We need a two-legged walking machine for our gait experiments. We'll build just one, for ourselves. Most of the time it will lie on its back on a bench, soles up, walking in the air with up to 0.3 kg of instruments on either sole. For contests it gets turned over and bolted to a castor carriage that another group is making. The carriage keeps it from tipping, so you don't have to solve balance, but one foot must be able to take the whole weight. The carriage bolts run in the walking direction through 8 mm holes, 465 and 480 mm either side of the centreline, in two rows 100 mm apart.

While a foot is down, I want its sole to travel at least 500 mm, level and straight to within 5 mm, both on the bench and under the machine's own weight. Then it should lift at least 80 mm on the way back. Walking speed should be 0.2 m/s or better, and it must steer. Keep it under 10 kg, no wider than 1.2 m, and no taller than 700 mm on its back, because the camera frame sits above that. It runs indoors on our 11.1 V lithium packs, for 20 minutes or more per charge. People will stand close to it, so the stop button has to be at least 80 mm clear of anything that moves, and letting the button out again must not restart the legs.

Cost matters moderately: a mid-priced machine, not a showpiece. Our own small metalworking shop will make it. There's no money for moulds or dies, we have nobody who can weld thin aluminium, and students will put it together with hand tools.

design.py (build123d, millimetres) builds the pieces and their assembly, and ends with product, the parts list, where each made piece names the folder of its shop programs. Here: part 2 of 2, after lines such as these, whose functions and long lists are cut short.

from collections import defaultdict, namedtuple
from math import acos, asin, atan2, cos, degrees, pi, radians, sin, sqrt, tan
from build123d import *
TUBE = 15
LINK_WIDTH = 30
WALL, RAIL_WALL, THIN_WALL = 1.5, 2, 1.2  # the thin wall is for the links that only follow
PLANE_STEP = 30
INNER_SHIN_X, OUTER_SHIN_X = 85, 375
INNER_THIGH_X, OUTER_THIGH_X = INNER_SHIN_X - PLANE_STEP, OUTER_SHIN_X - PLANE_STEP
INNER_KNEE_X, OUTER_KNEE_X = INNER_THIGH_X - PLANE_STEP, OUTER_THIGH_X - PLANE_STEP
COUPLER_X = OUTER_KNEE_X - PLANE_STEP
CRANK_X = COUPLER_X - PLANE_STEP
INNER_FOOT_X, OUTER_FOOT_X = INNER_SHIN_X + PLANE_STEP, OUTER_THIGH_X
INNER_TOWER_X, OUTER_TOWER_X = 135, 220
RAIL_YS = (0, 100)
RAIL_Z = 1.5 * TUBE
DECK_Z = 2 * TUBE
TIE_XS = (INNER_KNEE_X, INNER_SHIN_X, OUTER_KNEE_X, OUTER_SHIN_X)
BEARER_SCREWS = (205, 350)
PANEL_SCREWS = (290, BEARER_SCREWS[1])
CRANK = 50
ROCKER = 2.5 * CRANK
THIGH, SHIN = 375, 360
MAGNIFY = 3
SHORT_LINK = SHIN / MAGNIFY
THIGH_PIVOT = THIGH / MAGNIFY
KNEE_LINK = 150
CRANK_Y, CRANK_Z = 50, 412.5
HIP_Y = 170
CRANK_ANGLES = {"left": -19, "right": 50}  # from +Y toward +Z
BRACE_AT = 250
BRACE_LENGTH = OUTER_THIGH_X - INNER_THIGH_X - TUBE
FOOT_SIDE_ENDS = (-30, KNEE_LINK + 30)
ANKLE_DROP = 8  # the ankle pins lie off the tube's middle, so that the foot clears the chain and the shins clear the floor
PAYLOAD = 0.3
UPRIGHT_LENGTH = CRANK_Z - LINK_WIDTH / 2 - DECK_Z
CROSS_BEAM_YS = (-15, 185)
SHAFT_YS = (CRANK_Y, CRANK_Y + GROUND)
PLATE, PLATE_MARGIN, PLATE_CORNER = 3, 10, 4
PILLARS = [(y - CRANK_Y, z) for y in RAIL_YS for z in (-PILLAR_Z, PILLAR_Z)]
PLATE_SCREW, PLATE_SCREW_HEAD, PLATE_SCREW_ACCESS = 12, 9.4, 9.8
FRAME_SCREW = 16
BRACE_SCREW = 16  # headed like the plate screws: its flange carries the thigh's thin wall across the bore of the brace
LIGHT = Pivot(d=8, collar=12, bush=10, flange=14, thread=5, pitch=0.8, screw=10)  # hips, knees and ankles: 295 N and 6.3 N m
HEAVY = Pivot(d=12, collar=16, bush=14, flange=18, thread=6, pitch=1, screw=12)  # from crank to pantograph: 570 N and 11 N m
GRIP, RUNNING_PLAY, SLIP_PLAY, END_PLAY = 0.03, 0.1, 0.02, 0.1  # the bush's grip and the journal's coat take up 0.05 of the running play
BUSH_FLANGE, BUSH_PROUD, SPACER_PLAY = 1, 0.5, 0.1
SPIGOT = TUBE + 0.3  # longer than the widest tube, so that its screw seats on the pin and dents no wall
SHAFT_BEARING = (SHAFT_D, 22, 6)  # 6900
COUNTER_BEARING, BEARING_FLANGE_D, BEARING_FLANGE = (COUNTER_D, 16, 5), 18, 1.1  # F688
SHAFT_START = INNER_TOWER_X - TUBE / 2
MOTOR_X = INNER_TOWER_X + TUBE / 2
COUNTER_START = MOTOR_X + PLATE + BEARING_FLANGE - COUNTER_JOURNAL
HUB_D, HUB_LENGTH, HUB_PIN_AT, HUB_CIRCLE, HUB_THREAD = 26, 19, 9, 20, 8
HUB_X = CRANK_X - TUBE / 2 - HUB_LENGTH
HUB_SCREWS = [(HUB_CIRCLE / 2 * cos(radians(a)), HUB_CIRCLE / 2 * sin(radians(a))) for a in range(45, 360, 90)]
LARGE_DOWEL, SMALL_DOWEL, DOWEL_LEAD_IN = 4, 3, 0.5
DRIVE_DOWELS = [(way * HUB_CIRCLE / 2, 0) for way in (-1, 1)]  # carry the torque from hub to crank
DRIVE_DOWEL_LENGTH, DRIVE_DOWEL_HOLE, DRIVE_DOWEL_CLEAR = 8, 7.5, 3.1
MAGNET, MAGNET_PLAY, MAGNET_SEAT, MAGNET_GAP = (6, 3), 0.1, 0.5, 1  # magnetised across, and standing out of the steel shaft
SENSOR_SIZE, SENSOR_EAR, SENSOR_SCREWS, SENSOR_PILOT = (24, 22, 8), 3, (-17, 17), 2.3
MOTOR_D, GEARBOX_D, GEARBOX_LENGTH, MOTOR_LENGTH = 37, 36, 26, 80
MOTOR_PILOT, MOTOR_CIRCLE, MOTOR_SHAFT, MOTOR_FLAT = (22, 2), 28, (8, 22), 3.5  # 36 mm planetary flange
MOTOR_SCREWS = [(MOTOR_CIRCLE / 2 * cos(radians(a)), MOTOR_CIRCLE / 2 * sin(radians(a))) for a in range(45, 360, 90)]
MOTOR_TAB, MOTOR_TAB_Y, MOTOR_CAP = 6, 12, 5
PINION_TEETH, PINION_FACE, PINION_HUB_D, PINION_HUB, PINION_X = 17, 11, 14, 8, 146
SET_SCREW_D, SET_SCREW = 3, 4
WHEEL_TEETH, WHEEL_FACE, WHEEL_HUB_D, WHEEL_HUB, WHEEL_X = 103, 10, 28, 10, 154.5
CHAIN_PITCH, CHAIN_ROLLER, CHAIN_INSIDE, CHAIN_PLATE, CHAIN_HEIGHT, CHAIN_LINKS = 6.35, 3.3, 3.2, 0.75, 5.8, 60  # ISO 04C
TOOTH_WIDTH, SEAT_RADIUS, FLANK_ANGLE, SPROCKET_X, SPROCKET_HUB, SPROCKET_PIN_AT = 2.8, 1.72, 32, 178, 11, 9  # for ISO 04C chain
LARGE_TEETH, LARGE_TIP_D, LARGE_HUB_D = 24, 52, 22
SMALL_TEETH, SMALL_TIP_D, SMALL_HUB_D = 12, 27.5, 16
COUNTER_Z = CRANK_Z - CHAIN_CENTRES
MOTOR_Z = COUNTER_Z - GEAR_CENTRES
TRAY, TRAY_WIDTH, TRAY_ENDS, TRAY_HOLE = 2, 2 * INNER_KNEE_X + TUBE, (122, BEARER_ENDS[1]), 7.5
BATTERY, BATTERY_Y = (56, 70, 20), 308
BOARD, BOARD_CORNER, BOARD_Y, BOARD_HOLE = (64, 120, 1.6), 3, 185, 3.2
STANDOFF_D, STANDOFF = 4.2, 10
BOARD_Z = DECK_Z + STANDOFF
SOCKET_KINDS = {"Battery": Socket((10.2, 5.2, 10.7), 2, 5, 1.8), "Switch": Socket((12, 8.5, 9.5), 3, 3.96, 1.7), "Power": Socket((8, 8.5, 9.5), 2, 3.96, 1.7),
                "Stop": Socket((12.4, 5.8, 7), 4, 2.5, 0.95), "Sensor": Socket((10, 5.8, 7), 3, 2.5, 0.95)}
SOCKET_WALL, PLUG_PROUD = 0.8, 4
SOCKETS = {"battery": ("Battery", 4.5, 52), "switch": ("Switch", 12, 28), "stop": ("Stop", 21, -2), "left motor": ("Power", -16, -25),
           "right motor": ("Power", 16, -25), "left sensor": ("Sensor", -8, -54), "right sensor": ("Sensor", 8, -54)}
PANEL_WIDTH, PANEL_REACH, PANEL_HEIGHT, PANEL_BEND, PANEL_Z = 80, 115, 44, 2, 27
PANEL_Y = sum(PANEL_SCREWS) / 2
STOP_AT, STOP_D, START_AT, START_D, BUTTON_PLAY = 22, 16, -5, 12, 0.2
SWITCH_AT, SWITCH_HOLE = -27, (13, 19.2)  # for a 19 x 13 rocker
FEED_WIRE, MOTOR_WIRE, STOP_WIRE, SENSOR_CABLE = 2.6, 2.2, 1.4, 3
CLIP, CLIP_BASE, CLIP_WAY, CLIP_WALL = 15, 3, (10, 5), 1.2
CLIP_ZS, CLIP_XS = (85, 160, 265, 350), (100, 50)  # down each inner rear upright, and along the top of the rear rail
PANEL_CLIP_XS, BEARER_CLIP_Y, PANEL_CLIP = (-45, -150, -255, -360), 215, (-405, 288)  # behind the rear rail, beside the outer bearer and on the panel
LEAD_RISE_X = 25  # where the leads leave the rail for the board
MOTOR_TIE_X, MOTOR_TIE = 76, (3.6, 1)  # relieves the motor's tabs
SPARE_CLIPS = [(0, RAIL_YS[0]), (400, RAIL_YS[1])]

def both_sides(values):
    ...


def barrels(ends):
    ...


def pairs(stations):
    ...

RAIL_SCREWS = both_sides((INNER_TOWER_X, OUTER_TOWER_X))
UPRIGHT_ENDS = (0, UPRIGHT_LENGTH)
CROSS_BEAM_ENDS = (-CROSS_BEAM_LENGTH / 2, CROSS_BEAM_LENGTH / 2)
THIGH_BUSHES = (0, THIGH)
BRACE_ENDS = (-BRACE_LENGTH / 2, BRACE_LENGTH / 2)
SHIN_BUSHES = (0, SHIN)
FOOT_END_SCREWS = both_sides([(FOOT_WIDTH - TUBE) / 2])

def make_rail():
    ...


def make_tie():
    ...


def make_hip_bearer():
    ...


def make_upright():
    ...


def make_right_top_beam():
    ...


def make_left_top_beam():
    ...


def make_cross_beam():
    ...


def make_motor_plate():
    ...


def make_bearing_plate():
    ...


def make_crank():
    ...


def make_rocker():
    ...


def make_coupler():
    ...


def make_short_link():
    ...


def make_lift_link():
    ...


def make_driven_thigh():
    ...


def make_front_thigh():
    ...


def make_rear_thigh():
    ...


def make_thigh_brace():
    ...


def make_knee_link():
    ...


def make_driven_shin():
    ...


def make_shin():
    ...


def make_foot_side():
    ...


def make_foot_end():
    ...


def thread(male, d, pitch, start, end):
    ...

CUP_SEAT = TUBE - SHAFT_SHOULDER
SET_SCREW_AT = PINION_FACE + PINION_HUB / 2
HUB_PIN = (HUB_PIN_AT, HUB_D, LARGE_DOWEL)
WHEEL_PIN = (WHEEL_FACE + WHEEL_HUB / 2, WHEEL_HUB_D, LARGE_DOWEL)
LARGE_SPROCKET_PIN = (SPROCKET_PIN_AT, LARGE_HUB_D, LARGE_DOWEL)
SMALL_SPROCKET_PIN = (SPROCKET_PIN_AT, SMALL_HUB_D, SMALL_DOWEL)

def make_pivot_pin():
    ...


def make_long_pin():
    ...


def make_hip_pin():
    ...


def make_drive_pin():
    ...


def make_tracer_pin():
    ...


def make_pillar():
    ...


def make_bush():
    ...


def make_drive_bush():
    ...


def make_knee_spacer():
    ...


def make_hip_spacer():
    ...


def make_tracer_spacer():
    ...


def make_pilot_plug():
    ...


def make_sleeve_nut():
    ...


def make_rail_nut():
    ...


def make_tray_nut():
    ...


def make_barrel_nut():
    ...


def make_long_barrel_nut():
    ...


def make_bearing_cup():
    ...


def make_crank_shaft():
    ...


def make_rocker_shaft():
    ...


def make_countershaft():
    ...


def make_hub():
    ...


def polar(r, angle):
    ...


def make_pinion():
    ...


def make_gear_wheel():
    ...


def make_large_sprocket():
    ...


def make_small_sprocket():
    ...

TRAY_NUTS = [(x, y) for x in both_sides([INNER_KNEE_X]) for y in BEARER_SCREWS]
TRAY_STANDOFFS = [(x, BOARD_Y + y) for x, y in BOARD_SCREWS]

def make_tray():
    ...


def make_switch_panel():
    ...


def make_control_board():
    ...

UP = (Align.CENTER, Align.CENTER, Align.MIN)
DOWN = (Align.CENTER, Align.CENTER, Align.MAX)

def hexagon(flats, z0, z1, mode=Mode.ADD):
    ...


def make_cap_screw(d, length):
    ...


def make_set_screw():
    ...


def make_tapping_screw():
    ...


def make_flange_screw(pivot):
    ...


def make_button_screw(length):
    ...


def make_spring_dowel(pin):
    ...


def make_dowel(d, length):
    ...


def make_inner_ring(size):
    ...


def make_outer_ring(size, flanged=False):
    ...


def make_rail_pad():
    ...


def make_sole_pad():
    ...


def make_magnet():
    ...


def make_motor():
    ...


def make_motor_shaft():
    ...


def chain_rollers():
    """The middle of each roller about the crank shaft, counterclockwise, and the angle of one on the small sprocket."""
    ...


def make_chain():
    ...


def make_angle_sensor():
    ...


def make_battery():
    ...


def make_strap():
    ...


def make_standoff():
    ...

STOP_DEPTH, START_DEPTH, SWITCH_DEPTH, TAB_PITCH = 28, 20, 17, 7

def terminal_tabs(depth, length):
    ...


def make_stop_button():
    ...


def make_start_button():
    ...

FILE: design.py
def make_panel_nut(d, flats, height):
    with BuildPart() as nut:
        hexagon(flats, 0, height)
        Hole(d / 2)
    return nut.part


def make_main_switch():
    with BuildPart() as switch:
        Box(15, 21, 2, align=UP)
        Box(12.8, 19, SWITCH_DEPTH - 6, align=DOWN)
        terminal_tabs(SWITCH_DEPTH, 6)
        with BuildSketch(Plane.YZ):
            Polygon((-8, 2), (8, 2), (8, 5), (0, 3), (-8, 2.5), align=None)
            for way in (-1, 1):
                Polygon(*[(way * 9.5, -TRAY), (way * 10.1, -TRAY), (way * 9.5, -7)][::-way], align=None)  # snap barbs
        extrude(amount=5, both=True)
    return switch.part


def make_socket(kind):
    length, width, height = size = SOCKET_KINDS[kind].size
    with BuildPart() as socket:
        Box(*size, align=UP)
        with Locations((0, 0, 2)):
            Box(length - 2 * SOCKET_WALL, width - 2 * SOCKET_WALL, height, align=UP, mode=Mode.SUBTRACT)
            with Locations((0, width / 2)):
                Box(2, 2 * SOCKET_WALL, height, align=UP, mode=Mode.SUBTRACT)  # keyway
    return socket.part


def make_plug(kind):
    length, width, height = SOCKET_KINDS[kind].size
    with BuildPart() as plug:
        with Locations((0, 0, 2)):
            Box(length - 2 * SOCKET_WALL, width - 2 * SOCKET_WALL, height - 2 + PLUG_PROUD, align=UP)
            with Locations((0, width / 2 - SOCKET_WALL)):
                Box(1.8, 2 * SOCKET_WALL, height - 2, align=UP)  # key
    return plug.part


def make_cable_clip():
    with BuildPart() as clip:
        Box(CLIP, CLIP, CLIP_BASE, align=UP)
        with Locations((0, 0, CLIP_BASE)):
            Box(6, CLIP_WAY[0] + 2 * CLIP_WALL, CLIP_WAY[1] + CLIP_WALL, align=UP)
            Box(6, *CLIP_WAY, align=UP, mode=Mode.SUBTRACT)
    return clip.part


MOTOR_LEADS_AT = MOTOR_D / 2 + MOTOR_WIRE / 2 + 0.1


def make_cable_tie():
    """Round the motor's can and the pair of leads that lies on it at +X."""
    width, thickness = MOTOR_TIE
    can, leads, centre = MOTOR_D / 2, MOTOR_WIRE + 0.2, Vector(MOTOR_LEADS_AT, 0)
    lean = acos((can - leads) / MOTOR_LEADS_AT)
    with BuildPart() as tie:
        for grown, mode in ((thickness, Mode.ADD), (0, Mode.SUBTRACT)):
            with BuildSketch():
                with BuildLine():
                    ThreePointArc(*[polar(can + grown, angle) for angle in (lean, pi, -lean)])
                    ThreePointArc(*[centre + polar(leads + grown, angle) for angle in (-lean, 0, lean)])
                    for angle in (-lean, lean):
                        Line(polar(can + grown, angle), centre + polar(leads + grown, angle))
                make_face()
            extrude(amount=width / 2, both=True, mode=mode)
        with Locations((-can - thickness / 2, 0)):
            Box(4, 5, width + 2, align=(Align.MAX, Align.CENTER, Align.CENTER))  # head
    return tie.part


# ---------------------------------------------------------------- where each copy lies, and how it gets there

X, Y, Z = Vector(1, 0, 0), Vector(0, 1, 0), Vector(0, 0, 1)
places, bodies = defaultdict(list), defaultdict(list)
joins, joints, loops, couples, drives, tools = [], [], [], [], [], []


def put(piece, place, body="frame"):
    places[piece].append(place)
    bodies[body].append(copy := f"{piece}-{len(places[piece])}")
    return copy


def facing(point, way, across=None):
    return Plane(origin=point, x_dir=across, z_dir=way).location


def lying(x, point, angle, out):
    """In the plane x, at a point of the linkage, with its length at that angle and its pivots toward out."""
    return facing((x, point.X, point.Y), out, (0, cos(radians(angle)), sin(radians(angle))))


def step(copies, way=Z, travel=40):
    return {"put": [copies] if isinstance(copies, str) else list(copies), "from": [round(v, 4) for v in way], "travel": travel}


def group(name, steps, way, travel=80):
    return [{"group": name, "steps": steps}, step("@" + name, way, travel)]


def meet(a, reach_a, b, reach_b):
    """Where two links from a and b meet, to the right of the line from a to b."""
    span = (b - a).length
    along = (reach_a**2 - reach_b**2 + span**2) / (2 * span)
    way = (b - a) / span
    return a + way * along + Vector(way.Y, -way.X) * sqrt(reach_a**2 - along**2)


def slope(a, b):
    return degrees(atan2(b.Y - a.Y, b.X - a.X))


def frame_screws(points, way, body="frame"):
    return step([put("Frame screw", facing(p, way), body) for p in points], way)


def lap_joints(points, piece="Sleeve nut", lift=0):
    """Rails and bearers on the ties: a sleeve nut from above, a screw from inside the tie."""
    nuts = [put(piece, Pos(x, y, DECK_Z + lift)) for x, y in points]
    return [step(nuts), frame_screws([(x, y, TUBE - WALL) for x, y in points], -Z)]


def pressed(piece, place, into, body="frame"):
    joins.append([copy := put(piece, place, body), into, "press"])
    return copy


def glued(piece, place, onto, body="frame"):
    joins.append([copy := put(piece, place, body), onto, "glue"])
    return copy


def tie(x):
    return put("Tie", facing((x, 0, TUBE / 2), Z, Y))


def bearer(x):
    return put("Hip bearer", facing((x, 0, RAIL_Z), Z, Y))


def bearing(kind, place, housing, shaft):
    """Both rings, as one step; the inner one turns with the shaft, given as its copy and its body."""
    return [pressed(kind + " outer ring", place, housing), pressed(kind + " inner ring", place, *shaft)]


def cross_pin(piece, hub_place, pin, hub, shaft, body):
    at, length, _ = pin
    place = hub_place * Plane.XZ.location * Pos(0, at, -length / 2)
    copy = pressed(piece, place, shaft, body)
    joins.append([copy, hub, "press"])
    return step(copy, place.z_axis.direction)


def hinge(name, on, moves, x, point):
    joints.append({"name": name, "type": "hinge", "on": on, "moves": moves, "at": [x, point.X, point.Y], "axis": [1, 0, 0]})


def loop(first, second, x, point):
    loops.append({"between": [first, second], "at": [x, point.X, point.Y], "axis": [1, 0, 0]})


def tower_side(x, away, shafts):
    """Two uprights and a top beam with its bearings; away points out of the tower."""
    beam = put("Right top beam" if away.X > 0 else "Left top beam", facing((x, 0, CRANK_Z), X, Y))
    cup_places = [facing((x - away.X * TUBE / 2, y, CRANK_Z), away) for y in SHAFT_YS]
    cups = [glued("Bearing cup", place, beam) for place in cup_places]
    steps = [step(beam), step(cups, -away)]
    steps += [step(bearing("Shaft bearing", place * Pos(0, 0, CUP_SEAT), cup, shaft), -away) for place, cup, shaft in zip(cup_places, cups, shafts)]
    uprights = [put("Upright", facing((x, y, DECK_Z), away, Z)) for y in RAIL_YS]
    steps += [step([put("Pilot plug", facing((x, y, DECK_Z + UPRIGHT_LENGTH), -Z)) for y in RAIL_YS], -Z), step(uprights, -Z)]
    for y, way in zip(RAIL_YS, (-Y, Y)):
        steps.append(step([put("Barrel nut", facing((x, y, DECK_Z + z), way, X)) for z in barrels(UPRIGHT_ENDS)], way, 20))
    steps.append(frame_screws([(x, y, DECK_Z + UPRIGHT_LENGTH + WALL) for y in RAIL_YS], Z))
    return steps, uprights


def gear_plate(piece, x, away, countershaft):
    """A plate against the tower's side in plane x, with its bearing."""
    place = facing((x - away.X * TUBE / 2, CRANK_Y, COUNTER_Z), -away, Y * -away.X)
    plate = put(piece, place)
    return [step(plate), step(bearing("Counter bearing", facing(place.position - away * (PLATE + BEARING_FLANGE), away), plate, countershaft), -away)]


def plate_screws(x, away):
    """From outside the tower, through the slots of the uprights into the pillars."""
    seat = x - away.X * (TUBE / 2 - WALL)
    return step([put("Plate screw", facing((seat, CRANK_Y + y, COUNTER_Z + z), away)) for y, z in PILLARS], away)


def tower(side, s, crank_angle, rocker_angle):
    """The tower with its motor, gearing and shafts; s is -1 on the left and 1 on the right."""
    out = X * s
    crank, rocker, counter, rotor = (f"{side} {name}" for name in ("crank", "rocker", "countershaft", "motor shaft"))
    crank_axis, rocker_axis = (Vector(y, CRANK_Z) for y in SHAFT_YS)
    counter_axis, motor_axis = Vector(CRANK_Y, COUNTER_Z), Vector(CRANK_Y, MOTOR_Z)
    counter_angle = chain_rollers()[1]
    pinion_angle = 90 + 180 / PINION_TEETH - (counter_angle + 90) * WHEEL_TEETH / PINION_TEETH

    crank_shaft = put("Crank shaft", lying(s * SHAFT_START, crank_axis, crank_angle, out), crank)
    rocker_shaft = put("Rocker shaft", lying(s * SHAFT_START, rocker_axis, rocker_angle, out), rocker)
    countershaft = put("Countershaft", lying(s * COUNTER_START, counter_axis, counter_angle, out), counter)
    shafts = [(crank_shaft, crank), (rocker_shaft, rocker)]
    steps, inner_uprights = tower_side(s * INNER_TOWER_X, -out, shafts)

    flange = lying(s * MOTOR_X, motor_axis, 0, out)
    motor = put("Gear motor", flange)
    motor_shaft = put("Gear motor shaft", lying(s * MOTOR_X, motor_axis, pinion_angle, out), rotor)
    pinion_place = lying(s * (PINION_X + PINION_HUB + PINION_FACE), motor_axis, pinion_angle, -out)
    pinion = put("Pinion", pinion_place, rotor)
    set_screw = pinion_place * facing((MOTOR_FLAT + SET_SCREW, 0, SET_SCREW_AT), X)
    cassette = gear_plate("Motor plate", s * INNER_TOWER_X, -out, (countershaft, counter))
    cassette += [step([motor, motor_shaft], -out), step([put("Hub screw", flange * Pos(x, y, PLATE)) for x, y in MOTOR_SCREWS], out),
                 step(pinion, out), step(put("Set screw", set_screw, rotor), set_screw.z_axis.direction, 15)]
    wheel_place, small_place = (lying(s * x, counter_axis, counter_angle, out) for x in (WHEEL_X, SPROCKET_X))
    wheel, small = put("Gear wheel", wheel_place, counter), put("Small sprocket", small_place, counter)
    cassette += group(counter, [step(countershaft), step(wheel, -out), cross_pin("Wheel dowel", wheel_place, WHEEL_PIN, wheel, countershaft, counter),
                                step(small, out), cross_pin("Small sprocket dowel", small_place, SMALL_SPROCKET_PIN, small, countershaft, counter)], out)
    cassette.append(step([put("Pillar", facing((s * (MOTOR_X + PLATE), CRANK_Y + y, COUNTER_Z + z), out)) for y, z in PILLARS], out))
    cassette += group(f"{side} bearing plate", gear_plate("Bearing plate", s * OUTER_TOWER_X, out, (countershaft, counter)), out)
    # The inner plate screws stay finger-tight until the chain is on; then the cassette is pushed down, and all eight are tightened.
    steps += group(f"{side} gear cassette", cassette, out, 100) + [plate_screws(s * INNER_TOWER_X, -out)]

    large_place = lying(s * SPROCKET_X, crank_axis, crank_angle, out)
    large = put("Large sprocket", large_place, crank)
    magnet = glued("Magnet", facing((s * (SHAFT_START + MAGNET_SEAT), CRANK_Y, CRANK_Z), -out), crank_shaft, crank)
    steps += group(f"{side} crank shaft", [step(crank_shaft), step(magnet, -out), step(large, out, 100),
                                           cross_pin("Large sprocket dowel", large_place, LARGE_SPROCKET_PIN, large, crank_shaft, crank)], out)
    steps.append(step(rocker_shaft, out))

    middle = s * (INNER_TOWER_X + OUTER_TOWER_X) / 2
    cross_screws = lambda x: [(x, y, CRANK_Z + z) for y, z in pairs(CROSS_BEAM_YS)]
    steps += [step([put("Cross beam", facing((middle, y, CRANK_Z), -Y, X)) for y in CROSS_BEAM_YS]),
              step([put("Long barrel nut", facing((middle + x, y, CRANK_Z), Z, Y)) for y in CROSS_BEAM_YS for x in barrels(CROSS_BEAM_ENDS)]),
              frame_screws(cross_screws(s * (INNER_TOWER_X + TUBE / 2 - WALL)), -out)]
    steps += group(f"{side} outer tower side", tower_side(s * OUTER_TOWER_X, out, shafts)[0], out)
    steps.append(frame_screws(cross_screws(s * (OUTER_TOWER_X - TUBE / 2 + WALL)), out))
    chain = put("Chain", lying(s * (SPROCKET_X + TOOTH_WIDTH / 2), crank_axis, 0, X))
    steps += [{"put": [chain], "in_place": "wound"}, plate_screws(s * OUTER_TOWER_X, out)]

    for (shaft, body), axis, angle in zip(shafts, (crank_axis, rocker_axis), (crank_angle, rocker_angle)):
        hub = put("Hub", hub_place := lying(s * HUB_X, axis, angle, out), body)
        steps += [step(hub, out), cross_pin("Hub dowel", hub_place, HUB_PIN, hub, shaft, body)]
        if body == crank:
            steps.append(step([pressed("Drive dowel", hub_place * Pos(*p, HUB_LENGTH + WALL - DRIVE_DOWEL_LENGTH), hub, body) for p in DRIVE_DOWELS], out))
    sensor_place = lying(s * SHAFT_START, crank_axis, 0, -out)
    steps += [step(put("Angle sensor", sensor_place), -out), step([put("Sensor screw", sensor_place * Pos(y, 0, SENSOR_EAR)) for y in SENSOR_SCREWS], -out),
              step([glued("Cable clip", facing((s * INNER_TOWER_X, RAIL_YS[1] - TUBE / 2, z), -Y, Z), inner_uprights[1]) for z in CLIP_ZS], -Y, 20)]
    joins.append([motor_tie := put("Cable tie", facing((s * MOTOR_TIE_X, CRANK_Y, MOTOR_Z), X, -Z)), motor, "tie"])
    steps.append({"put": [motor_tie], "in_place": "wound"})

    for body, axis in ((crank, crank_axis), (rocker, rocker_axis), (counter, counter_axis)):
        hinge(body, "frame", body, middle, axis)
    hinge(rotor, "frame", rotor, s * MOTOR_X, motor_axis)
    couples.append({"follows": counter, "drive": crank, "ratio": LARGE_TEETH / SMALL_TEETH, "between": [small, large], "belt": chain})
    couples.append({"follows": rotor, "drive": counter, "ratio": -WHEEL_TEETH / PINION_TEETH, "between": [pinion, wheel]})
    # 327:1 at 73 %, with 2.5 A rated and 4.1 A peak. The return swing asks 6 N m at full speed, with the payload on the sole.
    # A foot that lands early, on a frame that sags under the whole weight, asks 9.9 N m; the steepest part of its path would ask 17.2, more than the peak.
    drives.append({"joint": crank, "by": [motor, motor_shaft], "rated": 10, "peak": 16.7, "speed": 80, "brake": False})
    feet = [(s * x, y) for x in (INNER_TOWER_X, OUTER_TOWER_X) for y in RAIL_YS]
    plugs = step([put("Pilot plug", Pos(x, y, DECK_Z)) for x, y in feet])
    return [plugs] + group(f"{side} tower", steps, Z) + [frame_screws([(x, y, DECK_Z - RAIL_WALL) for x, y in feet], -Z)]


PINS = {"Pivot pin": LIGHT, "Long pin": LIGHT, "Hip pin": LIGHT, "Drive pin": HEAVY, "Tracer pin": HEAVY}
BUSHES, PIN_SCREWS = {LIGHT: "Bush", HEAVY: "Drive bush"}, {LIGHT: "Pivot screw", HEAVY: "Drive screw"}


def pinned(steps, piece, x, points, way, body):
    """The steps of a tube in plane x, then its pins, with their collars on the face that looks toward way, and the screws that secure them."""
    pivot, holder = PINS[piece], steps[0]["put"][0]
    pins = [pressed(piece, lying(x + way.X * TUBE / 2, p, 0, way), holder, body) for p in points]
    screws = [put(PIN_SCREWS[pivot], lying(x + way.X * (TUBE / 2 - SPIGOT), p, 0, -way), body) for p in points]
    return steps + [step(pins, way), step(screws, -way, pivot.screw + 2)]


def end_screws(pivot, x, points, way, body):
    """The screws that keep the link in plane x, and its bushes, on the pins."""
    return step([put(PIN_SCREWS[pivot], lying(x + way.X * (TUBE / 2 + BUSH_PROUD + END_PLAY), p, 0, way), body) for p in points], way, pivot.screw + 2)


def spacers(piece, x, points, way, body):
    return step([put(piece, lying(x + way.X * (TUBE / 2 + BUSH_PROUD + END_PLAY), p, 0, way), body) for p in points], way, 50)


def link(piece, x, start, angle, out, body, light=(), light_reversed=(), heavy=()):
    """A link and its bushes. Each flange faces the collar of its pin, which points toward out, or the other way."""
    copy = put(piece, lying(x, start, angle, out), body)
    steps = [step(copy)]
    for stations, way, pivot in ((light, out, LIGHT), (light_reversed, -out, LIGHT), (heavy, out, HEAVY)):
        if stations:
            steps.append(step([pressed(BUSHES[pivot], lying(x - way.X * TUBE / 2, start + polar(at, radians(angle)), 0, way), copy, body) for at in stations], -way))
    return steps


def leg(side, s):
    out, back, name = X * s, Vector(KNEE_LINK, 0), lambda part: f"{side} {part}"
    crank_angle = CRANK_ANGLES[side]
    crank_axis, rocker_axis = (Vector(y, CRANK_Z) for y in SHAFT_YS)
    crank_pin = crank_axis + polar(CRANK, radians(crank_angle))
    rocker_pin = meet(crank_pin, ROCKER, rocker_axis, ROCKER)
    tracer = rocker_pin * 2 - crank_pin
    hip = Vector(HIP_Y, RAIL_Z)
    ankle = hip + (tracer - hip) * MAGNIFY
    knee = meet(hip, THIGH, ankle, SHIN)
    thigh_pin, shin_pin = hip + (knee - hip) / MAGNIFY, knee + (ankle - knee) / MAGNIFY
    thigh_angle, shin_angle, rocker_angle = slope(hip, knee), slope(knee, ankle), slope(rocker_axis, rocker_pin)
    hips, knees, ankles = ([p, p + back] for p in (hip, knee, ankle))
    crank, rocker, coupler, short, lift, rear, foot = map(name, ("crank", "rocker", "coupler", "short link", "lift link", "rear thighs", "foot"))
    steps = tower(side, s, crank_angle, rocker_angle)

    # The straight-line linkage, stacked outward from the tower
    for piece, body, axis, pin, angle in (("Crank", crank, crank_axis, crank_pin, crank_angle), ("Rocker", rocker, rocker_axis, rocker_pin, rocker_angle)):
        steps += group(body, pinned(link(piece, s * CRANK_X, axis, angle, out, body), "Drive pin", s * CRANK_X, [pin], out, body), out)
        steps.append(step([put("Hub screw", lying(s * (CRANK_X - TUBE / 2 + WALL), axis, angle, out) * Pos(*p), body) for p in HUB_SCREWS], out))
    bushed = link("Coupler", s * COUPLER_X, crank_pin, slope(crank_pin, tracer), out, coupler, heavy=(0, ROCKER))
    steps += group(coupler, pinned(bushed, "Tracer pin", s * COUPLER_X, [tracer], out, coupler), out)
    steps += [end_screws(HEAVY, s * COUPLER_X, [crank_pin], out, crank), end_screws(HEAVY, s * COUPLER_X, [rocker_pin], out, rocker)]
    hinge(name("crank pin"), crank, coupler, s * COUPLER_X, crank_pin)
    loop(coupler, rocker, s * COUPLER_X, rocker_pin)

    # The driven, outer side of the pantograph
    thigh, knee_link, front_shin, rear_shin = (name("outer " + part) for part in ("thigh", "knee link", "front shin", "rear shin"))
    bushed = link("Short link", s * OUTER_KNEE_X, thigh_pin, shin_angle, out, short, heavy=[SHORT_LINK])
    steps += group(short, pinned(bushed, "Drive pin", s * OUTER_KNEE_X, [thigh_pin], out, short), out)
    steps += group(name("outer hip"), pinned([step(bearer(s * OUTER_KNEE_X))], "Hip pin", s * OUTER_KNEE_X, hips, out, "frame"), out)
    steps += lap_joints([(s * OUTER_KNEE_X, y) for y in BEARER_SCREWS])
    thighs = pinned(link("Knee link", s * OUTER_KNEE_X, knee, 0, out, knee_link), "Long pin", s * OUTER_KNEE_X, knees, out, knee_link)
    thighs += group(thigh, link("Driven thigh", s * OUTER_THIGH_X, hip, thigh_angle, out, thigh, THIGH_BUSHES, heavy=[THIGH_PIVOT]), out)
    thighs += group(name("outer rear thigh"), link("Rear thigh", s * OUTER_THIGH_X, hip + back, thigh_angle, out, rear, THIGH_BUSHES), out)
    steps += group(name("outer thighs"), thighs, out)
    steps += [end_screws(HEAVY, s * OUTER_THIGH_X, [thigh_pin], out, short), spacers("Hip spacer", s * OUTER_THIGH_X, hips, out, "frame")]
    screws = [(s * OUTER_SHIN_X, y) for y in BEARER_SCREWS if side == "right" or y not in PANEL_SCREWS]  # the switch panel brings the last one
    steps += group(name("outer tie"), [step(tie(s * OUTER_SHIN_X)), step(bearer(s * OUTER_SHIN_X))] + lap_joints(screws), out, 150)
    steps += lap_joints([(s * OUTER_SHIN_X, y) for y in RAIL_YS], "Rail nut")
    steps.append(spacers("Tracer spacer", s * OUTER_KNEE_X, [tracer], out, coupler))
    bushed = link("Lift link", s * OUTER_THIGH_X, tracer, thigh_angle, out, lift, heavy=[0])
    steps += group(lift, pinned(bushed, "Drive pin", s * OUTER_THIGH_X, [shin_pin], out, lift), out)
    steps += [end_screws(HEAVY, s * OUTER_THIGH_X, [tracer], out, coupler), spacers("Knee spacer", s * OUTER_THIGH_X, knees, out, knee_link)]
    steps += group(front_shin, link("Driven shin", s * OUTER_SHIN_X, knee, shin_angle, out, front_shin, SHIN_BUSHES, heavy=[SHORT_LINK]), out)
    steps += group(rear_shin, link("Black shin", s * OUTER_SHIN_X, knee + back, shin_angle, out, rear_shin, SHIN_BUSHES), out)
    steps += [end_screws(LIGHT, s * OUTER_SHIN_X, knees, out, knee_link), end_screws(HEAVY, s * OUTER_SHIN_X, [shin_pin], out, lift)]
    hinge(name("outer hip"), "frame", thigh, s * OUTER_THIGH_X, hip)
    hinge(name("rear hip"), "frame", rear, s * OUTER_THIGH_X, hip + back)
    hinge(name("thigh pin"), thigh, short, s * OUTER_THIGH_X, thigh_pin)
    hinge(name("tracer pin"), coupler, lift, s * OUTER_THIGH_X, tracer)
    hinge(name("outer knee"), thigh, knee_link, s * OUTER_THIGH_X, knee)
    hinge(front_shin, knee_link, front_shin, s * OUTER_SHIN_X, knee)
    hinge(rear_shin, knee_link, rear_shin, s * OUTER_SHIN_X, knee + back)
    hinge(name("ankle"), front_shin, foot, s * OUTER_SHIN_X, ankle)
    loop(short, coupler, s * OUTER_KNEE_X, tracer)
    loop(front_shin, lift, s * OUTER_SHIN_X, shin_pin)
    loop(rear, knee_link, s * OUTER_THIGH_X, knee + back)
    loop(rear_shin, foot, s * OUTER_SHIN_X, ankle + back)

    # The inner side, which follows; it is built aside and set on its ties
    thigh, knee_link, front_shin, rear_shin = (name("inner " + part) for part in ("thigh", "knee link", "front shin", "rear shin"))
    inner = pinned([step(bearer(s * INNER_SHIN_X))], "Hip pin", s * INNER_SHIN_X, hips, -out, "frame")
    inner += group(thigh, link("Front thigh", s * INNER_THIGH_X, hip, thigh_angle, -out, thigh, [0], [THIGH]), -out)
    inner += group(name("inner rear thigh"), link("Rear thigh", s * INNER_THIGH_X, hip + back, thigh_angle, -out, rear, [0], [THIGH]), -out)
    inner += [spacers("Hip spacer", s * INNER_THIGH_X, hips, -out, "frame"), step(bearer(s * INNER_KNEE_X), -out)]
    inner += group(knee_link, pinned(link("Knee link", s * INNER_KNEE_X, knee, 0, out, knee_link), "Long pin", s * INNER_KNEE_X, knees, out, knee_link), -out)
    inner.append(spacers("Knee spacer", s * INNER_THIGH_X, knees, out, knee_link))
    inner += group(front_shin, link("Orange shin", s * INNER_SHIN_X, knee, shin_angle, out, front_shin, [0], [SHIN]), out)
    inner += group(rear_shin, link("Black shin", s * INNER_SHIN_X, knee + back, shin_angle, out, rear_shin, [0], [SHIN]), out)
    inner.append(end_screws(LIGHT, s * INNER_SHIN_X, knees, out, knee_link))
    steps += group(name("inner side"), inner, Z) + lap_joints([(s * INNER_SHIN_X, y) for y in BEARER_SCREWS])
    hinge(name("inner hip"), "frame", thigh, s * INNER_THIGH_X, hip)
    hinge(name("inner knee"), thigh, knee_link, s * INNER_THIGH_X, knee)
    hinge(front_shin, knee_link, front_shin, s * INNER_SHIN_X, knee)
    hinge(rear_shin, knee_link, rear_shin, s * INNER_SHIN_X, knee + back)
    loop(rear, knee_link, s * INNER_THIGH_X, knee + back)
    loop(front_shin, foot, s * INNER_SHIN_X, ankle)
    loop(rear_shin, foot, s * INNER_SHIN_X, ankle + back)

    # The brace between the rear thighs
    spot, along = hip + back + polar(BRACE_AT, radians(thigh_angle)), Vector(0, cos(radians(thigh_angle)), sin(radians(thigh_angle)))
    middle = Vector(s * (INNER_THIGH_X + OUTER_THIGH_X) / 2, spot.X, spot.Y)
    steps += [step(put("Thigh brace", facing(middle, along, X), rear), along.cross(X)),
              step([put("Barrel nut", facing(middle + X * x, along, along.cross(X)), rear) for x in barrels(BRACE_ENDS)], along, 20)]
    steps += [step(put("Brace screw", facing(middle + way * (BRACE_LENGTH / 2 + THIN_WALL), way), rear), way) for way in (out, -out)]

    # The foot, screwed together between the shins
    sole = ankle + Vector(0, ANKLE_DROP)
    for x, way, part in ((s * INNER_FOOT_X, -out, "inner foot side"), (s * OUTER_FOOT_X, out, "outer foot side")):
        side_steps = pinned(link("Foot side", x, sole, 0, X, foot), "Pivot pin", x, ankles, way, foot)
        side_steps.append(step([put("Long barrel nut", Pos(x, sole.X + y, sole.Y), foot) for y in barrels(FOOT_SIDE_ENDS)]))
        steps += group(name(part), side_steps, -way, 45) + [end_screws(LIGHT, x + way.X * PLANE_STEP, ankles, way, foot)]
    for y, way in zip(FOOT_SIDE_ENDS, (-Y, Y)):
        end_place = facing((s * (INNER_FOOT_X + OUTER_FOOT_X) / 2, sole.X + y + way.Y * TUBE / 2, sole.Y), way, X * -way.Y)
        end = put("Foot end", end_place, foot)
        pads = [put("Sole pad", Pos(end_place.position + (x, 0, LINK_WIDTH / 2)), foot) for x in FOOT_END_SCREWS]
        joins.extend([pad, end, "snap"] for pad in pads)
        steps += [step(end, Z), frame_screws([(end_place * Pos(*p, WALL - TUBE / 2)).position for p in pairs(FOOT_END_SCREWS)], way, foot), step(pads)]
    tools.append({"on": end, "at": [end_place.position.X, ankle.X + KNEE_LINK / 2, sole.Y + LINK_WIDTH / 2], "payload_kg": PAYLOAD})
    return steps


def on_panel(at, depth=0, rise=0):
    """A point behind the panel's face."""
    return Vector(depth - OUTER_SHIN_X - PANEL_REACH, PANEL_Y + at, DECK_Z + PANEL_Z + rise)


def switch_panel(rear_rail, outer_bearer):
    panel = put("Switch panel", facing((-OUTER_SHIN_X, PANEL_Y, DECK_Z), Z, Y))
    joins.append([switch := put("Main switch", facing(on_panel(SWITCH_AT), -X, Y)), panel, "snap"])
    steps = [step(panel)]
    for button, at in (("Stop button", STOP_AT), ("Start button", START_AT)):
        steps += [step(put(button, facing(on_panel(at), -X, Y)), -X), step(put(button + " nut", facing(on_panel(at, TRAY), X, Y)), X)]
    steps = group("switch panel", steps + [step(switch, -X)], Z) + lap_joints([(-OUTER_SHIN_X, y) for y in PANEL_SCREWS], "Tray nut", TRAY)
    return steps + [step(glued("Cable clip", facing((*PANEL_CLIP, DECK_Z + TRAY), Z, Y), panel)),
                    step(glued("Cable clip", facing((-OUTER_SHIN_X - TUBE / 2, BEARER_CLIP_Y, RAIL_Z), -X, Y), outer_bearer), -X),
                    step([glued("Cable clip", facing((x, RAIL_YS[1] + TUBE / 2, RAIL_Z), Y, X), rear_rail) for x in PANEL_CLIP_XS], Y, 10)]


def electrics(rails):
    tray = put("Tray", Pos(0, 0, DECK_Z))
    battery, strap = put("Battery", Pos(0, BATTERY_Y, DECK_Z + TRAY)), put("Battery strap", Pos(0, BATTERY_Y, DECK_Z))
    joins.extend([[strap, battery, "tie"], [strap, tray, "tie"]])
    steps = group("tray", [step(tray), step([pressed("Standoff", Pos(x, y, DECK_Z), tray) for x, y in TRAY_STANDOFFS], -Z)], Z)
    steps += lap_joints(TRAY_NUTS, "Tray nut", TRAY)
    outermost = min(range(len(places["Hip bearer"])), key=lambda k: places["Hip bearer"][k].position.X)
    steps += switch_panel(rails[1], f"Hip bearer-{outermost + 1}")

    board = put("Control board", Pos(0, BOARD_Y, BOARD_Z))
    sockets, plugs = [], []
    for kind, x, y in SOCKETS.values():
        sockets.append(put(kind + " socket", place := Pos(x, BOARD_Y + y, BOARD_Z + BOARD[2])))
        joins.append([sockets[-1], board, "solder"])
        plugs.append(pressed(kind + " plug", place, sockets[-1]))
    steps += group("board", [step(board), step(sockets)], Z)
    steps += [step([put("Board screw", Pos(x, y, BOARD_Z + BOARD[2])) for x, y in TRAY_STANDOFFS]),
              step([glued("Cable clip", Pos(x, RAIL_YS[1], DECK_Z), rails[1]) for x in both_sides(CLIP_XS)]),
              step([glued("White cable clip", Pos(x, y, DECK_Z), rails[RAIL_YS.index(y)]) for x, y in SPARE_CLIPS]),
              step(battery), {"put": [strap], "in_place": "wound"}, step(plugs)]
    return steps

def harness():
    """All leads lie in clips on the frame: none crosses a joint or runs beside a thigh."""
    cables = []

    def lead(d, colour, *route):
        cables.append({"d": d, "finish": colour + " rubber", "through": [["frame", list(point), list(way)] for point, way in route]})

    def plug(name, pole):
        kind, x, y = SOCKETS[name]
        socket = SOCKET_KINDS[kind]
        return Vector(x + (pole - (socket.poles + 1) / 2) * socket.pitch, BOARD_Y + y, BOARD_Z + BOARD[2] + socket.size[2] + PLUG_PROUD)

    in_clip, rear = CLIP_BASE + CLIP_WAY[1] / 2, RAIL_YS[1]
    for pole, colour in ((1, "black"), (2, "red")):
        end, cell = plug("battery", pole), BATTERY_Y - BATTERY[1] / 2
        lead(FEED_WIRE, colour, ((end.X + 10, cell, end.Z - 12), -Y), ((end.X + 10, cell - 12, end.Z), Z), ((end.X + 5, (cell - 12 + end.Y) / 2, end.Z + 13), -5 * Y - 2 * X), (end, -Z))

    # From the board behind the rear rail and round the left hip to the panel; a lane is a wire's place across and up the clips' way
    for name, pole, d, at, depth, tab, across, up in (
            ("switch", 3, FEED_WIRE, SWITCH_AT, SWITCH_DEPTH, -1, -3.4, 0), ("switch", 1, FEED_WIRE, SWITCH_AT, SWITCH_DEPTH, 1, -0.6, 0),
            ("stop", 1, STOP_WIRE, STOP_AT, STOP_DEPTH, -1, 3.6, -0.8), ("stop", 2, STOP_WIRE, STOP_AT, STOP_DEPTH, 1, 3.6, 0.8),
            ("stop", 3, STOP_WIRE, START_AT, START_DEPTH, -1, 1.9, -0.8), ("stop", 4, STOP_WIRE, START_AT, START_DEPTH, 1, 1.9, 0.8)):
        start, end = plug(name, pole), on_panel(at, depth, tab * TAB_PITCH / 2)
        behind, beside, z, over = rear + TUBE / 2 + in_clip + up, -OUTER_SHIN_X - TUBE / 2 - in_clip - up, RAIL_Z + across, BOARD_Z + (38 if name == "switch" else 42) - up
        lead(d, "red" if name == "switch" else "black", (start, Z), (((start.X - across) / 2, start.Y - 20, over), -2 * Y - X), ((-across, behind + 20, over), -Y),
             ((-across, behind, DECK_Z + 18), -Z), ((-26, behind, z), -X), *[((x, behind, z), -X) for x in PANEL_CLIP_XS],
             ((beside - 7, behind + 32, z), Y), ((beside, BEARER_CLIP_Y - 6, z), Y), ((beside, BEARER_CLIP_Y + 6, z), Y),
             ((PANEL_CLIP[0] + across, PANEL_CLIP[1] - 14, DECK_Z + TRAY + in_clip + up), Y), ((PANEL_CLIP[0] + across, PANEL_CLIP[1] + 4, DECK_Z + TRAY + in_clip + up), Y),
             ((PANEL_CLIP[0] - 22, max(end.Y, PANEL_CLIP[1] + 20), end.Z - 6), -X), (end, -X))

    # Down the front of each inner rear upright and along the top of the rear rail, well ahead of the thighs
    for side, s in (("left", -1), ("right", 1)):
        def down(zs, across, end):
            post, y, rise = (s * (INNER_TOWER_X + across), rear - TUBE / 2 - in_clip), rear - across, s * (LEAD_RISE_X - across)
            return [*[((*post, z), -Z) for z in zs], ((s * (INNER_TOWER_X - 11 + across), post[1] - across / 2, DECK_Z + 17), X * -s - Z),
                    *[((s * (x + way * 3), y, DECK_Z + in_clip), X * -s) for x in CLIP_XS for way in (1, -1)],
                    ((rise, y + 4, end.Z), 4 * Z + Y - X * s), (((end.X + rise) / 2, (y + 4 + end.Y) / 2 + 1, end.Z + 16), Y * (end.Y - y) + X * (end.X - rise)), (end, -Z)]

        for pole, colour in ((1, "red"), (2, "black")):
            way, under = 2 * pole - 3, MOTOR_Z - MOTOR_LEADS_AT
            tab, y = Vector(s * (MOTOR_X - MOTOR_LENGTH - MOTOR_TAB), CRANK_Y + way * MOTOR_TAB_Y, MOTOR_Z), CRANK_Y + way * (MOTOR_WIRE / 2 + 0.05)
            lead(MOTOR_WIRE, colour, (tab, X * -s), ((tab.X - s * 12, (tab.Y + y) / 2, (MOTOR_Z + under) / 2), -2 * Z - Y * way), ((tab.X, y, under), X * s),
                 ((s * (MOTOR_TIE_X + 10), y, under), X * s), *down(CLIP_ZS[1::-1], -2.4 - 1.2 * way, plug(side + " motor", pole if s > 0 else 3 - pole)))
        sensor = (s * (SHAFT_START - SENSOR_SIZE[2] / 2), CRANK_Y, CRANK_Z - SENSOR_SIZE[1] / 2)
        lead(SENSOR_CABLE, "black", (sensor, -Z), *down(CLIP_ZS[::-1], 2.5, plug(side + " sensor", 2)))
    return cables


def assemble():
    xs = both_sides(TIE_XS[:-1])
    ties = [tie(x) for x in xs]
    rails = [put("Rail", Pos(0, y, RAIL_Z)) for y in RAIL_YS]
    steps = [step(ties), step(rails)] + lap_joints([(x, y) for x in xs for y in RAIL_YS], "Rail nut")
    steps += leg("left", -1) + leg("right", 1)
    steps.append(step([glued("Rail pad", Pos(x, y, TUBE), rail) for rail, y in zip(rails, RAIL_YS) for x in RAIL_SCREWS], -Z))
    return steps + electrics(rails)


def copies(name, piece):
    return [place * piece for place in places[name]]


def made(name, material, finish, **more):
    return {name: {"folder": name.lower().replace(" ", "_"), "material": material, "finish": finish, **more}}


def bought(name, what, **more):
    return {name: {"bought": what, **more}}


TUBE_ALLOY = BAR_ALLOY = "aluminium 6061-T6"
STRONG_ALLOY, STAINLESS = "aluminium 7075-T6", "stainless steel 303"
SHAFT_STEEL = "alloy steel 42CrMo4"  # bought quenched and tempered (+QT, yield 900 MPa)
SHEET_ALLOY, ACETAL, BRONZE = "aluminium 5052-H32", "acetal (POM)", "phosphor bronze"
BLACK, ORANGE = "#1c1c1f paint", "#f47a1c paint"

if __name__ == "__main__":
    order = assemble()
    shin = make_shin()
    assembly = Compound(children=[
        *copies("Rail", make_rail()),  # Rail
        *copies("Tie", make_tie()),  # Tie
        *copies("Hip bearer", make_hip_bearer()),  # Hip bearer
        *copies("Upright", make_upright()),  # Upright
        *copies("Left top beam", make_left_top_beam()),  # Left top beam
        *copies("Right top beam", make_right_top_beam()),  # Right top beam
        *copies("Cross beam", make_cross_beam()),  # Cross beam
        *copies("Motor plate", make_motor_plate()),  # Motor plate
        *copies("Bearing plate", make_bearing_plate()),  # Bearing plate
        *copies("Pillar", make_pillar()),  # Pillar
        *copies("Crank", make_crank()),  # Crank
        *copies("Rocker", make_rocker()),  # Rocker
        *copies("Coupler", make_coupler()),  # Coupler
        *copies("Short link", make_short_link()),  # Short link
        *copies("Lift link", make_lift_link()),  # Lift link
        *copies("Driven thigh", make_driven_thigh()),  # Driven thigh
        *copies("Front thigh", make_front_thigh()),  # Front thigh
        *copies("Rear thigh", make_rear_thigh()),  # Rear thigh
        *copies("Thigh brace", make_thigh_brace()),  # Thigh brace
        *copies("Knee link", make_knee_link()),  # Knee link
        *copies("Driven shin", make_driven_shin()),  # Driven shin
        *copies("Orange shin", shin),  # Orange shin
        *copies("Black shin", shin),  # Black shin
        *copies("Foot side", make_foot_side()),  # Foot side
        *copies("Foot end", make_foot_end()),  # Foot end
        *copies("Pivot pin", make_pivot_pin()),  # Pivot pin
        *copies("Long pin", make_long_pin()),  # Long pin
        *copies("Drive pin", make_drive_pin()),  # Drive pin
        *copies("Tracer pin", make_tracer_pin()),  # Tracer pin
        *copies("Hip pin", make_hip_pin()),  # Hip pin
        *copies("Bush", make_bush()),  # Bush
        *copies("Drive bush", make_drive_bush()),  # Drive bush
        *copies("Knee spacer", make_knee_spacer()),  # Knee spacer
        *copies("Hip spacer", make_hip_spacer()),  # Hip spacer
        *copies("Tracer spacer", make_tracer_spacer()),  # Tracer spacer
        *copies("Sleeve nut", make_sleeve_nut()),  # Sleeve nut
        *copies("Rail nut", make_rail_nut()),  # Rail nut
        *copies("Tray nut", make_tray_nut()),  # Tray nut
        *copies("Pilot plug", make_pilot_plug()),  # Pilot plug
        *copies("Barrel nut", make_barrel_nut()),  # Barrel nut
        *copies("Long barrel nut", make_long_barrel_nut()),  # Long barrel nut
        *copies("Bearing cup", make_bearing_cup()),  # Bearing cup
        *copies("Crank shaft", make_crank_shaft()),  # Crank shaft
        *copies("Rocker shaft", make_rocker_shaft()),  # Rocker shaft
        *copies("Countershaft", make_countershaft()),  # Countershaft
        *copies("Hub", make_hub()),  # Hub
        *copies("Pinion", make_pinion()),  # Pinion
        *copies("Gear wheel", make_gear_wheel()),  # Gear wheel
        *copies("Large sprocket", make_large_sprocket()),  # Large sprocket
        *copies("Small sprocket", make_small_sprocket()),  # Small sprocket
        *copies("Tray", make_tray()),  # Tray
        *copies("Switch panel", make_switch_panel()),  # Switch panel
        *copies("Control board", make_control_board()),  # Control board
        *copies("Gear motor", make_motor()),  # Gear motor
        *copies("Gear motor shaft", make_motor_shaft()),  # Gear motor shaft
        *copies("Chain", make_chain()),  # Chain
        *copies("Shaft bearing outer ring", make_outer_ring(SHAFT_BEARING)),  # Shaft bearing outer ring
        *copies("Shaft bearing inner ring", make_inner_ring(SHAFT_BEARING)),  # Shaft bearing inner ring
        *copies("Counter bearing outer ring", make_outer_ring(COUNTER_BEARING, flanged=True)),  # Counter bearing outer ring
        *copies("Counter bearing inner ring", make_inner_ring(COUNTER_BEARING)),  # Counter bearing inner ring
        *copies("Frame screw", make_cap_screw(4, FRAME_SCREW)),  # Frame screw
        *copies("Plate screw", make_button_screw(PLATE_SCREW)),  # Plate screw
        *copies("Brace screw", make_button_screw(BRACE_SCREW)),  # Brace screw
        *copies("Hub screw", make_cap_screw(3, 8)),  # Hub screw
        *copies("Board screw", make_cap_screw(3, 6)),  # Board screw
        *copies("Sensor screw", make_tapping_screw()),  # Sensor screw
        *copies("Set screw", make_set_screw()),  # Set screw
        *copies("Pivot screw", make_flange_screw(LIGHT)),  # Pivot screw
        *copies("Drive screw", make_flange_screw(HEAVY)),  # Drive screw
        *copies("Hub dowel", make_spring_dowel(HUB_PIN)),  # Hub dowel
        *copies("Large sprocket dowel", make_spring_dowel(LARGE_SPROCKET_PIN)),  # Large sprocket dowel
        *copies("Small sprocket dowel", make_spring_dowel(SMALL_SPROCKET_PIN)),  # Small sprocket dowel
        *copies("Wheel dowel", make_spring_dowel(WHEEL_PIN)),  # Wheel dowel
        *copies("Drive dowel", make_dowel(SMALL_DOWEL, DRIVE_DOWEL_LENGTH)),  # Drive dowel
        *copies("Rail pad", make_rail_pad()),  # Rail pad
        *copies("Sole pad", make_sole_pad()),  # Sole pad
        *copies("Magnet", make_magnet()),  # Magnet
        *copies("Angle sensor", make_angle_sensor()),  # Angle sensor
        *copies("Battery", make_battery()),  # Battery
        *copies("Battery strap", make_strap()),  # Battery strap
        *copies("Standoff", make_standoff()),  # Standoff
        *copies("Stop button", make_stop_button()),  # Stop button
        *copies("Stop button nut", make_panel_nut(STOP_D, 19, 4)),  # Stop button nut
        *copies("Start button", make_start_button()),  # Start button
        *copies("Start button nut", make_panel_nut(START_D, 14, 3)),  # Start button nut
        *copies("Main switch", make_main_switch()),  # Main switch
        *copies("Battery socket", make_socket("Battery")),  # Battery socket
        *copies("Battery plug", make_plug("Battery")),  # Battery plug
        *copies("Switch socket", make_socket("Switch")),  # Switch socket
        *copies("Switch plug", make_plug("Switch")),  # Switch plug
        *copies("Power socket", make_socket("Power")),  # Power socket
        *copies("Power plug", make_plug("Power")),  # Power plug
        *copies("Sensor socket", make_socket("Sensor")),  # Sensor socket
        *copies("Sensor plug", make_plug("Sensor")),  # Sensor plug
        *copies("Stop socket", make_socket("Stop")),  # Stop socket
        *copies("Stop plug", make_plug("Stop")),  # Stop plug
        *copies("Cable clip", make_cable_clip()),  # Cable clip
        *copies("White cable clip", make_cable_clip()),  # White cable clip
        *copies("Cable tie", make_cable_tie()),  # Cable tie
    ])

    pieces = {}
    for name in ("Rail", "Tie", "Hip bearer", "Upright", "Left top beam", "Right top beam", "Cross beam", "Rocker", "Short link",
                 "Driven thigh", "Front thigh", "Rear thigh", "Thigh brace", "Knee link", "Foot side", "Foot end"):
        pieces |= made(name, TUBE_ALLOY, BLACK)
    for name in ("Crank", "Coupler", "Lift link", "Driven shin"):
        pieces |= made(name, TUBE_ALLOY, ORANGE)
    for name in ("Knee spacer", "Hip spacer", "Tracer spacer", "Bearing cup", "Pilot plug", "Sleeve nut", "Rail nut", "Tray nut"):
        pieces |= made(name, BAR_ALLOY, "aluminium")
    for name in PINS:
        pieces |= made(name, STRONG_ALLOY, "aluminium")
    for name in BUSHES.values():
        pieces |= made(name, BRONZE, "bronze")
    for name in ("Barrel nut", "Long barrel nut"):
        pieces |= made(name, STRONG_ALLOY, "black anodised aluminium")
    for name in ("Crank shaft", "Rocker shaft", "Countershaft"):
        pieces |= made(name, SHAFT_STEEL, "steel")
    for pivot, grams in ((LIGHT, 3.4), (HEAVY, 5.6)):
        pieces |= bought(PIN_SCREWS[pivot], f"hexagon flange screw DIN 6921 M{pivot.thread}x{pivot.screw} with locking patch", material="steel", finish="zinc steel",
                         grams=grams, threads=[thread(True, pivot.thread, pivot.pitch, (0, 0, 0), (0, 0, -pivot.screw))])
    for name, (_, length, d), grams in (("Hub dowel", HUB_PIN, 1.6), ("Large sprocket dowel", LARGE_SPROCKET_PIN, 1.3),
                                        ("Small sprocket dowel", SMALL_SPROCKET_PIN, 0.5), ("Wheel dowel", WHEEL_PIN, 1.7)):
        pieces |= bought(name, f"slotted spring dowel ISO 8752 {d}x{length}", material="spring steel", finish="blackened steel", grams=grams)
    gear_motor = "gear motor 12 V 22 W, 555 size with 36 mm planetary gearbox 27:1, 180 rpm"
    flanged_bearing = "flanged ball bearing F688ZZ 8x16x5"
    for entry in (
        made("Orange shin", TUBE_ALLOY, ORANGE, folder="shin"),
        made("Black shin", TUBE_ALLOY, BLACK, folder="shin"),
        made("Motor plate", BAR_ALLOY, BLACK),
        made("Bearing plate", BAR_ALLOY, BLACK),
        made("Pillar", BAR_ALLOY, "black anodised aluminium"),
        made("Hub", BAR_ALLOY, "aluminium"),
        made("Pinion", STAINLESS, "stainless steel"),
        made("Gear wheel", ACETAL, "black plastic"),
        made("Large sprocket", STRONG_ALLOY, "aluminium"),
        made("Small sprocket", STAINLESS, "stainless steel"),
        made("Tray", SHEET_ALLOY, BLACK),
        made("Switch panel", SHEET_ALLOY, BLACK),
        made("Control board", "FR4", "black plastic"),
        bought("Gear motor", gear_motor, material="steel", finish="zinc steel", grams=340,
               threads=[thread(False, 3, 0.5, (x, y, 0), (x, y, -7)) for x, y in MOTOR_SCREWS]),
        bought("Gear motor shaft", gear_motor, material="steel", finish="steel", grams=13),
        bought("Chain", f"roller chain ISO 04C, {CHAIN_LINKS} links with joining link", material="steel", finish="zinc steel", grams=55),
        bought("Shaft bearing outer ring", "BEARING 6900"),
        bought("Shaft bearing inner ring", "BEARING 6900"),
        bought("Counter bearing outer ring", flanged_bearing, material="steel", finish="steel", grams=3),
        bought("Counter bearing inner ring", flanged_bearing, material="steel", finish="steel", grams=1.5),
        bought("Frame screw", f"ISO4762 M4x{FRAME_SCREW}", finish="zinc steel"),
        bought("Plate screw", f"flanged button head socket screw ISO 7380-2 M4x{PLATE_SCREW}", material="steel", finish="zinc steel", grams=1.7,
               threads=[thread(True, 4, 0.7, (0, 0, 0), (0, 0, -PLATE_SCREW))]),
        bought("Brace screw", f"flanged button head socket screw ISO 7380-2 M4x{BRACE_SCREW}", material="steel", finish="zinc steel", grams=2,
               threads=[thread(True, 4, 0.7, (0, 0, 0), (0, 0, -BRACE_SCREW))]),
        bought("Hub screw", "ISO4762 M3x8"),
        bought("Board screw", "ISO4762 M3x6"),
        bought("Sensor screw", "TAPPING 2.9x9.5"),
        bought("Set screw", f"ISO4026 M{SET_SCREW_D}x{SET_SCREW}"),
        bought("Drive dowel", f"ISO2338 {SMALL_DOWEL}x{DRIVE_DOWEL_LENGTH}"),
        bought("Rail pad", "self-adhesive rubber foot 18 x 15 with 8 mm bore", material="rubber", finish="#2f7fc1 rubber", grams=3),
        bought("Sole pad", "push-in rubber bumper 8 x 9, 85 Shore A, for a 4 mm hole", material="rubber", finish="black rubber", grams=0.6),
        bought("Magnet", "MAGNET {}x{}".format(*MAGNET)),
        bought("Angle sensor", "Hall angle sensor 3.3 V, 360 degrees, analogue output", material="PA6", finish="black plastic", grams=8),
        bought("Battery", "lithium-ion battery 3S 11.1 V 2.5 Ah 15 A with protection board and thermistor", material="PVC", finish="black plastic", grams=160),
        bought("Battery strap", "hook-and-loop strap 20 mm", material="fabric", finish="black fabric", grams=4, flexible=True),
        bought("Standoff", f"STANDOFF M3x{STANDOFF}"),
        bought("Stop button", "latching emergency stop button 16 mm, normally closed, 24 V 3 A", material="PC", finish="#c0281e plastic", grams=16,
               threads=[thread(True, STOP_D, 1, (0, 0, 0), (0, 0, -10))]),
        bought("Stop button nut", "panel nut M16x1", material="PA6", finish="black plastic", grams=1, threads=[thread(False, STOP_D, 1, (0, 0, 0), (0, 0, 4))]),
        bought("Start button", "momentary push button 12 mm, normally open, 24 V 1 A", material="PC", finish="#2e8b45 plastic", grams=4,
               threads=[thread(True, START_D, 0.75, (0, 0, 0), (0, 0, -10))]),
        bought("Start button nut", "panel nut M12x0.75", material="PA6", finish="black plastic", grams=0.5, threads=[thread(False, START_D, 0.75, (0, 0, 0), (0, 0, 3))]),
        bought("Main switch", "rocker switch 12 V 16 A, 19 x 13 snap-in", material="PA6", finish="black plastic", grams=5),
        bought("Battery socket", "XT30 board connector 15 A", material="PA6", finish="#d9b81c plastic", grams=1),
        bought("Battery plug", "XT30 plug 15 A", material="PA6", finish="#d9b81c plastic", grams=1),
        bought("Switch socket", "JST VH header 3-way 10 A", material="PA6", finish="black plastic", grams=1.3),
        bought("Switch plug", "JST VH plug 3-way 10 A", material="PA6", finish="black plastic", grams=1.3),
        bought("Power socket", "JST VH header 2-way 10 A", material="PA6", finish="black plastic", grams=1),
        bought("Power plug", "JST VH plug 2-way 10 A", material="PA6", finish="black plastic", grams=1),
        bought("Sensor socket", "JST XH header 3-way 3 A", material="PA6", finish="black plastic", grams=0.4),
        bought("Sensor plug", "JST XH plug 3-way 3 A", material="PA6", finish="black plastic", grams=0.4),
        bought("Stop socket", "JST XH header 4-way 3 A", material="PA6", finish="black plastic", grams=0.5),
        bought("Stop plug", "JST XH plug 4-way 3 A", material="PA6", finish="black plastic", grams=0.5),
        bought("Cable clip", "self-adhesive cable clip 15 mm", material="PA6", finish="black plastic", grams=1),
        bought("White cable clip", "self-adhesive cable clip 15 mm, natural", material="PA6", finish="white plastic", grams=1),
        bought("Cable tie", "cable tie 3.6 x 150", material="PA6", finish="black plastic", grams=0.7, flexible=True),
    ):
        pieces |= entry

    phase = CRANK_ANGLES["right"] - CRANK_ANGLES["left"] - 180
    product = {
        "name": "Two-legged linkage walker",
        "yearly": 1,
        "pieces": pieces,
        "bodies": {"frame": bodies.pop("frame"), **bodies},
        "joins": joins,
        # Only cranks, crank pins and gearing turn all round. The loops hold the rockers to 65 degrees, the thighs to 83 and the shins to 70;
        # the other hinges have no stops of their own and are listed without a range
        "joints": joints,
        "loops": loops,
        "couples": couples,
        "drives": drives,
        "tools": tools,
        # 11.1 V, 8.5 A at most: battery -> 1.5 mm2 pair -> J1 (XT30) -> fuse F1 (10 A) -> J2 -> 1.5 mm2 pair -> main switch (16 A) -> bulk capacitor C1.
        # Motor rail, 11.1 V, 8.2 A: through relay K1 (10 A), which closes on 22 uF only, to two MOSFET bridges (5.3 A) with 80 ns of dead time in their gate networks.
        # A shunt under each half bridge carries driving, freewheeling and braking current; comparators chop the drive at 4.1 A, whatever the controller asks.
        # Relay coil, 11.1 V, 30 mA: the start button pulls it in and its own contact holds it, both through the stop button (J3, 0.2 mm2 wires),
        # and through Q1, by which the controller drops it. After a stop, nothing moves until the start button is pressed again.
        # The stop button also disables both gate drivers, should K1 stick; the controller reads the stop (A3) and the motor rail (A6).
        # Logic, 3.3 V, 0.3 A: the regulator of the controller, fed ahead of the relay.
        # Left motor: gate driver U1, comparator U3, J4; right motor: U2, U4, J5; 0.75 mm2 pairs, 2.5 A rated, 4.1 A peak.
        # No brakes: a disabled bridge shorts its motor, and K1 at rest closes the motor rail on 1 ohm, which stops the legs;
        # with the power off they may sink to the bottom of their path.
        # Left angle sensor: J6, input D2; right angle sensor: J7, input D3; both wired 1 ground, 2 angle, 3 supply; three-core cables of 0.2 mm2, 3.3 V, 7 mA.
        "cables": harness(),
        "order": order,
        "part_of": "walking contest robot with a castor carriage",
        "show": [{"move": {"left crank": phase}, "seconds": 1.5, "steady": True},
                 {"move": {"left crank": phase - 360, "right crank": -360}, "seconds": 4.6, "steady": True}],
        # The mass is an estimate. Upright, one foot bears the whole weight and the payload.
        "spec": {"grams": 9400, "volts": 11.1, "loads": [{"on": end, "newtons": 47.5, "way": [0, 0, -1]} for end in ("Foot end-3", "Foot end-4")]},
    }
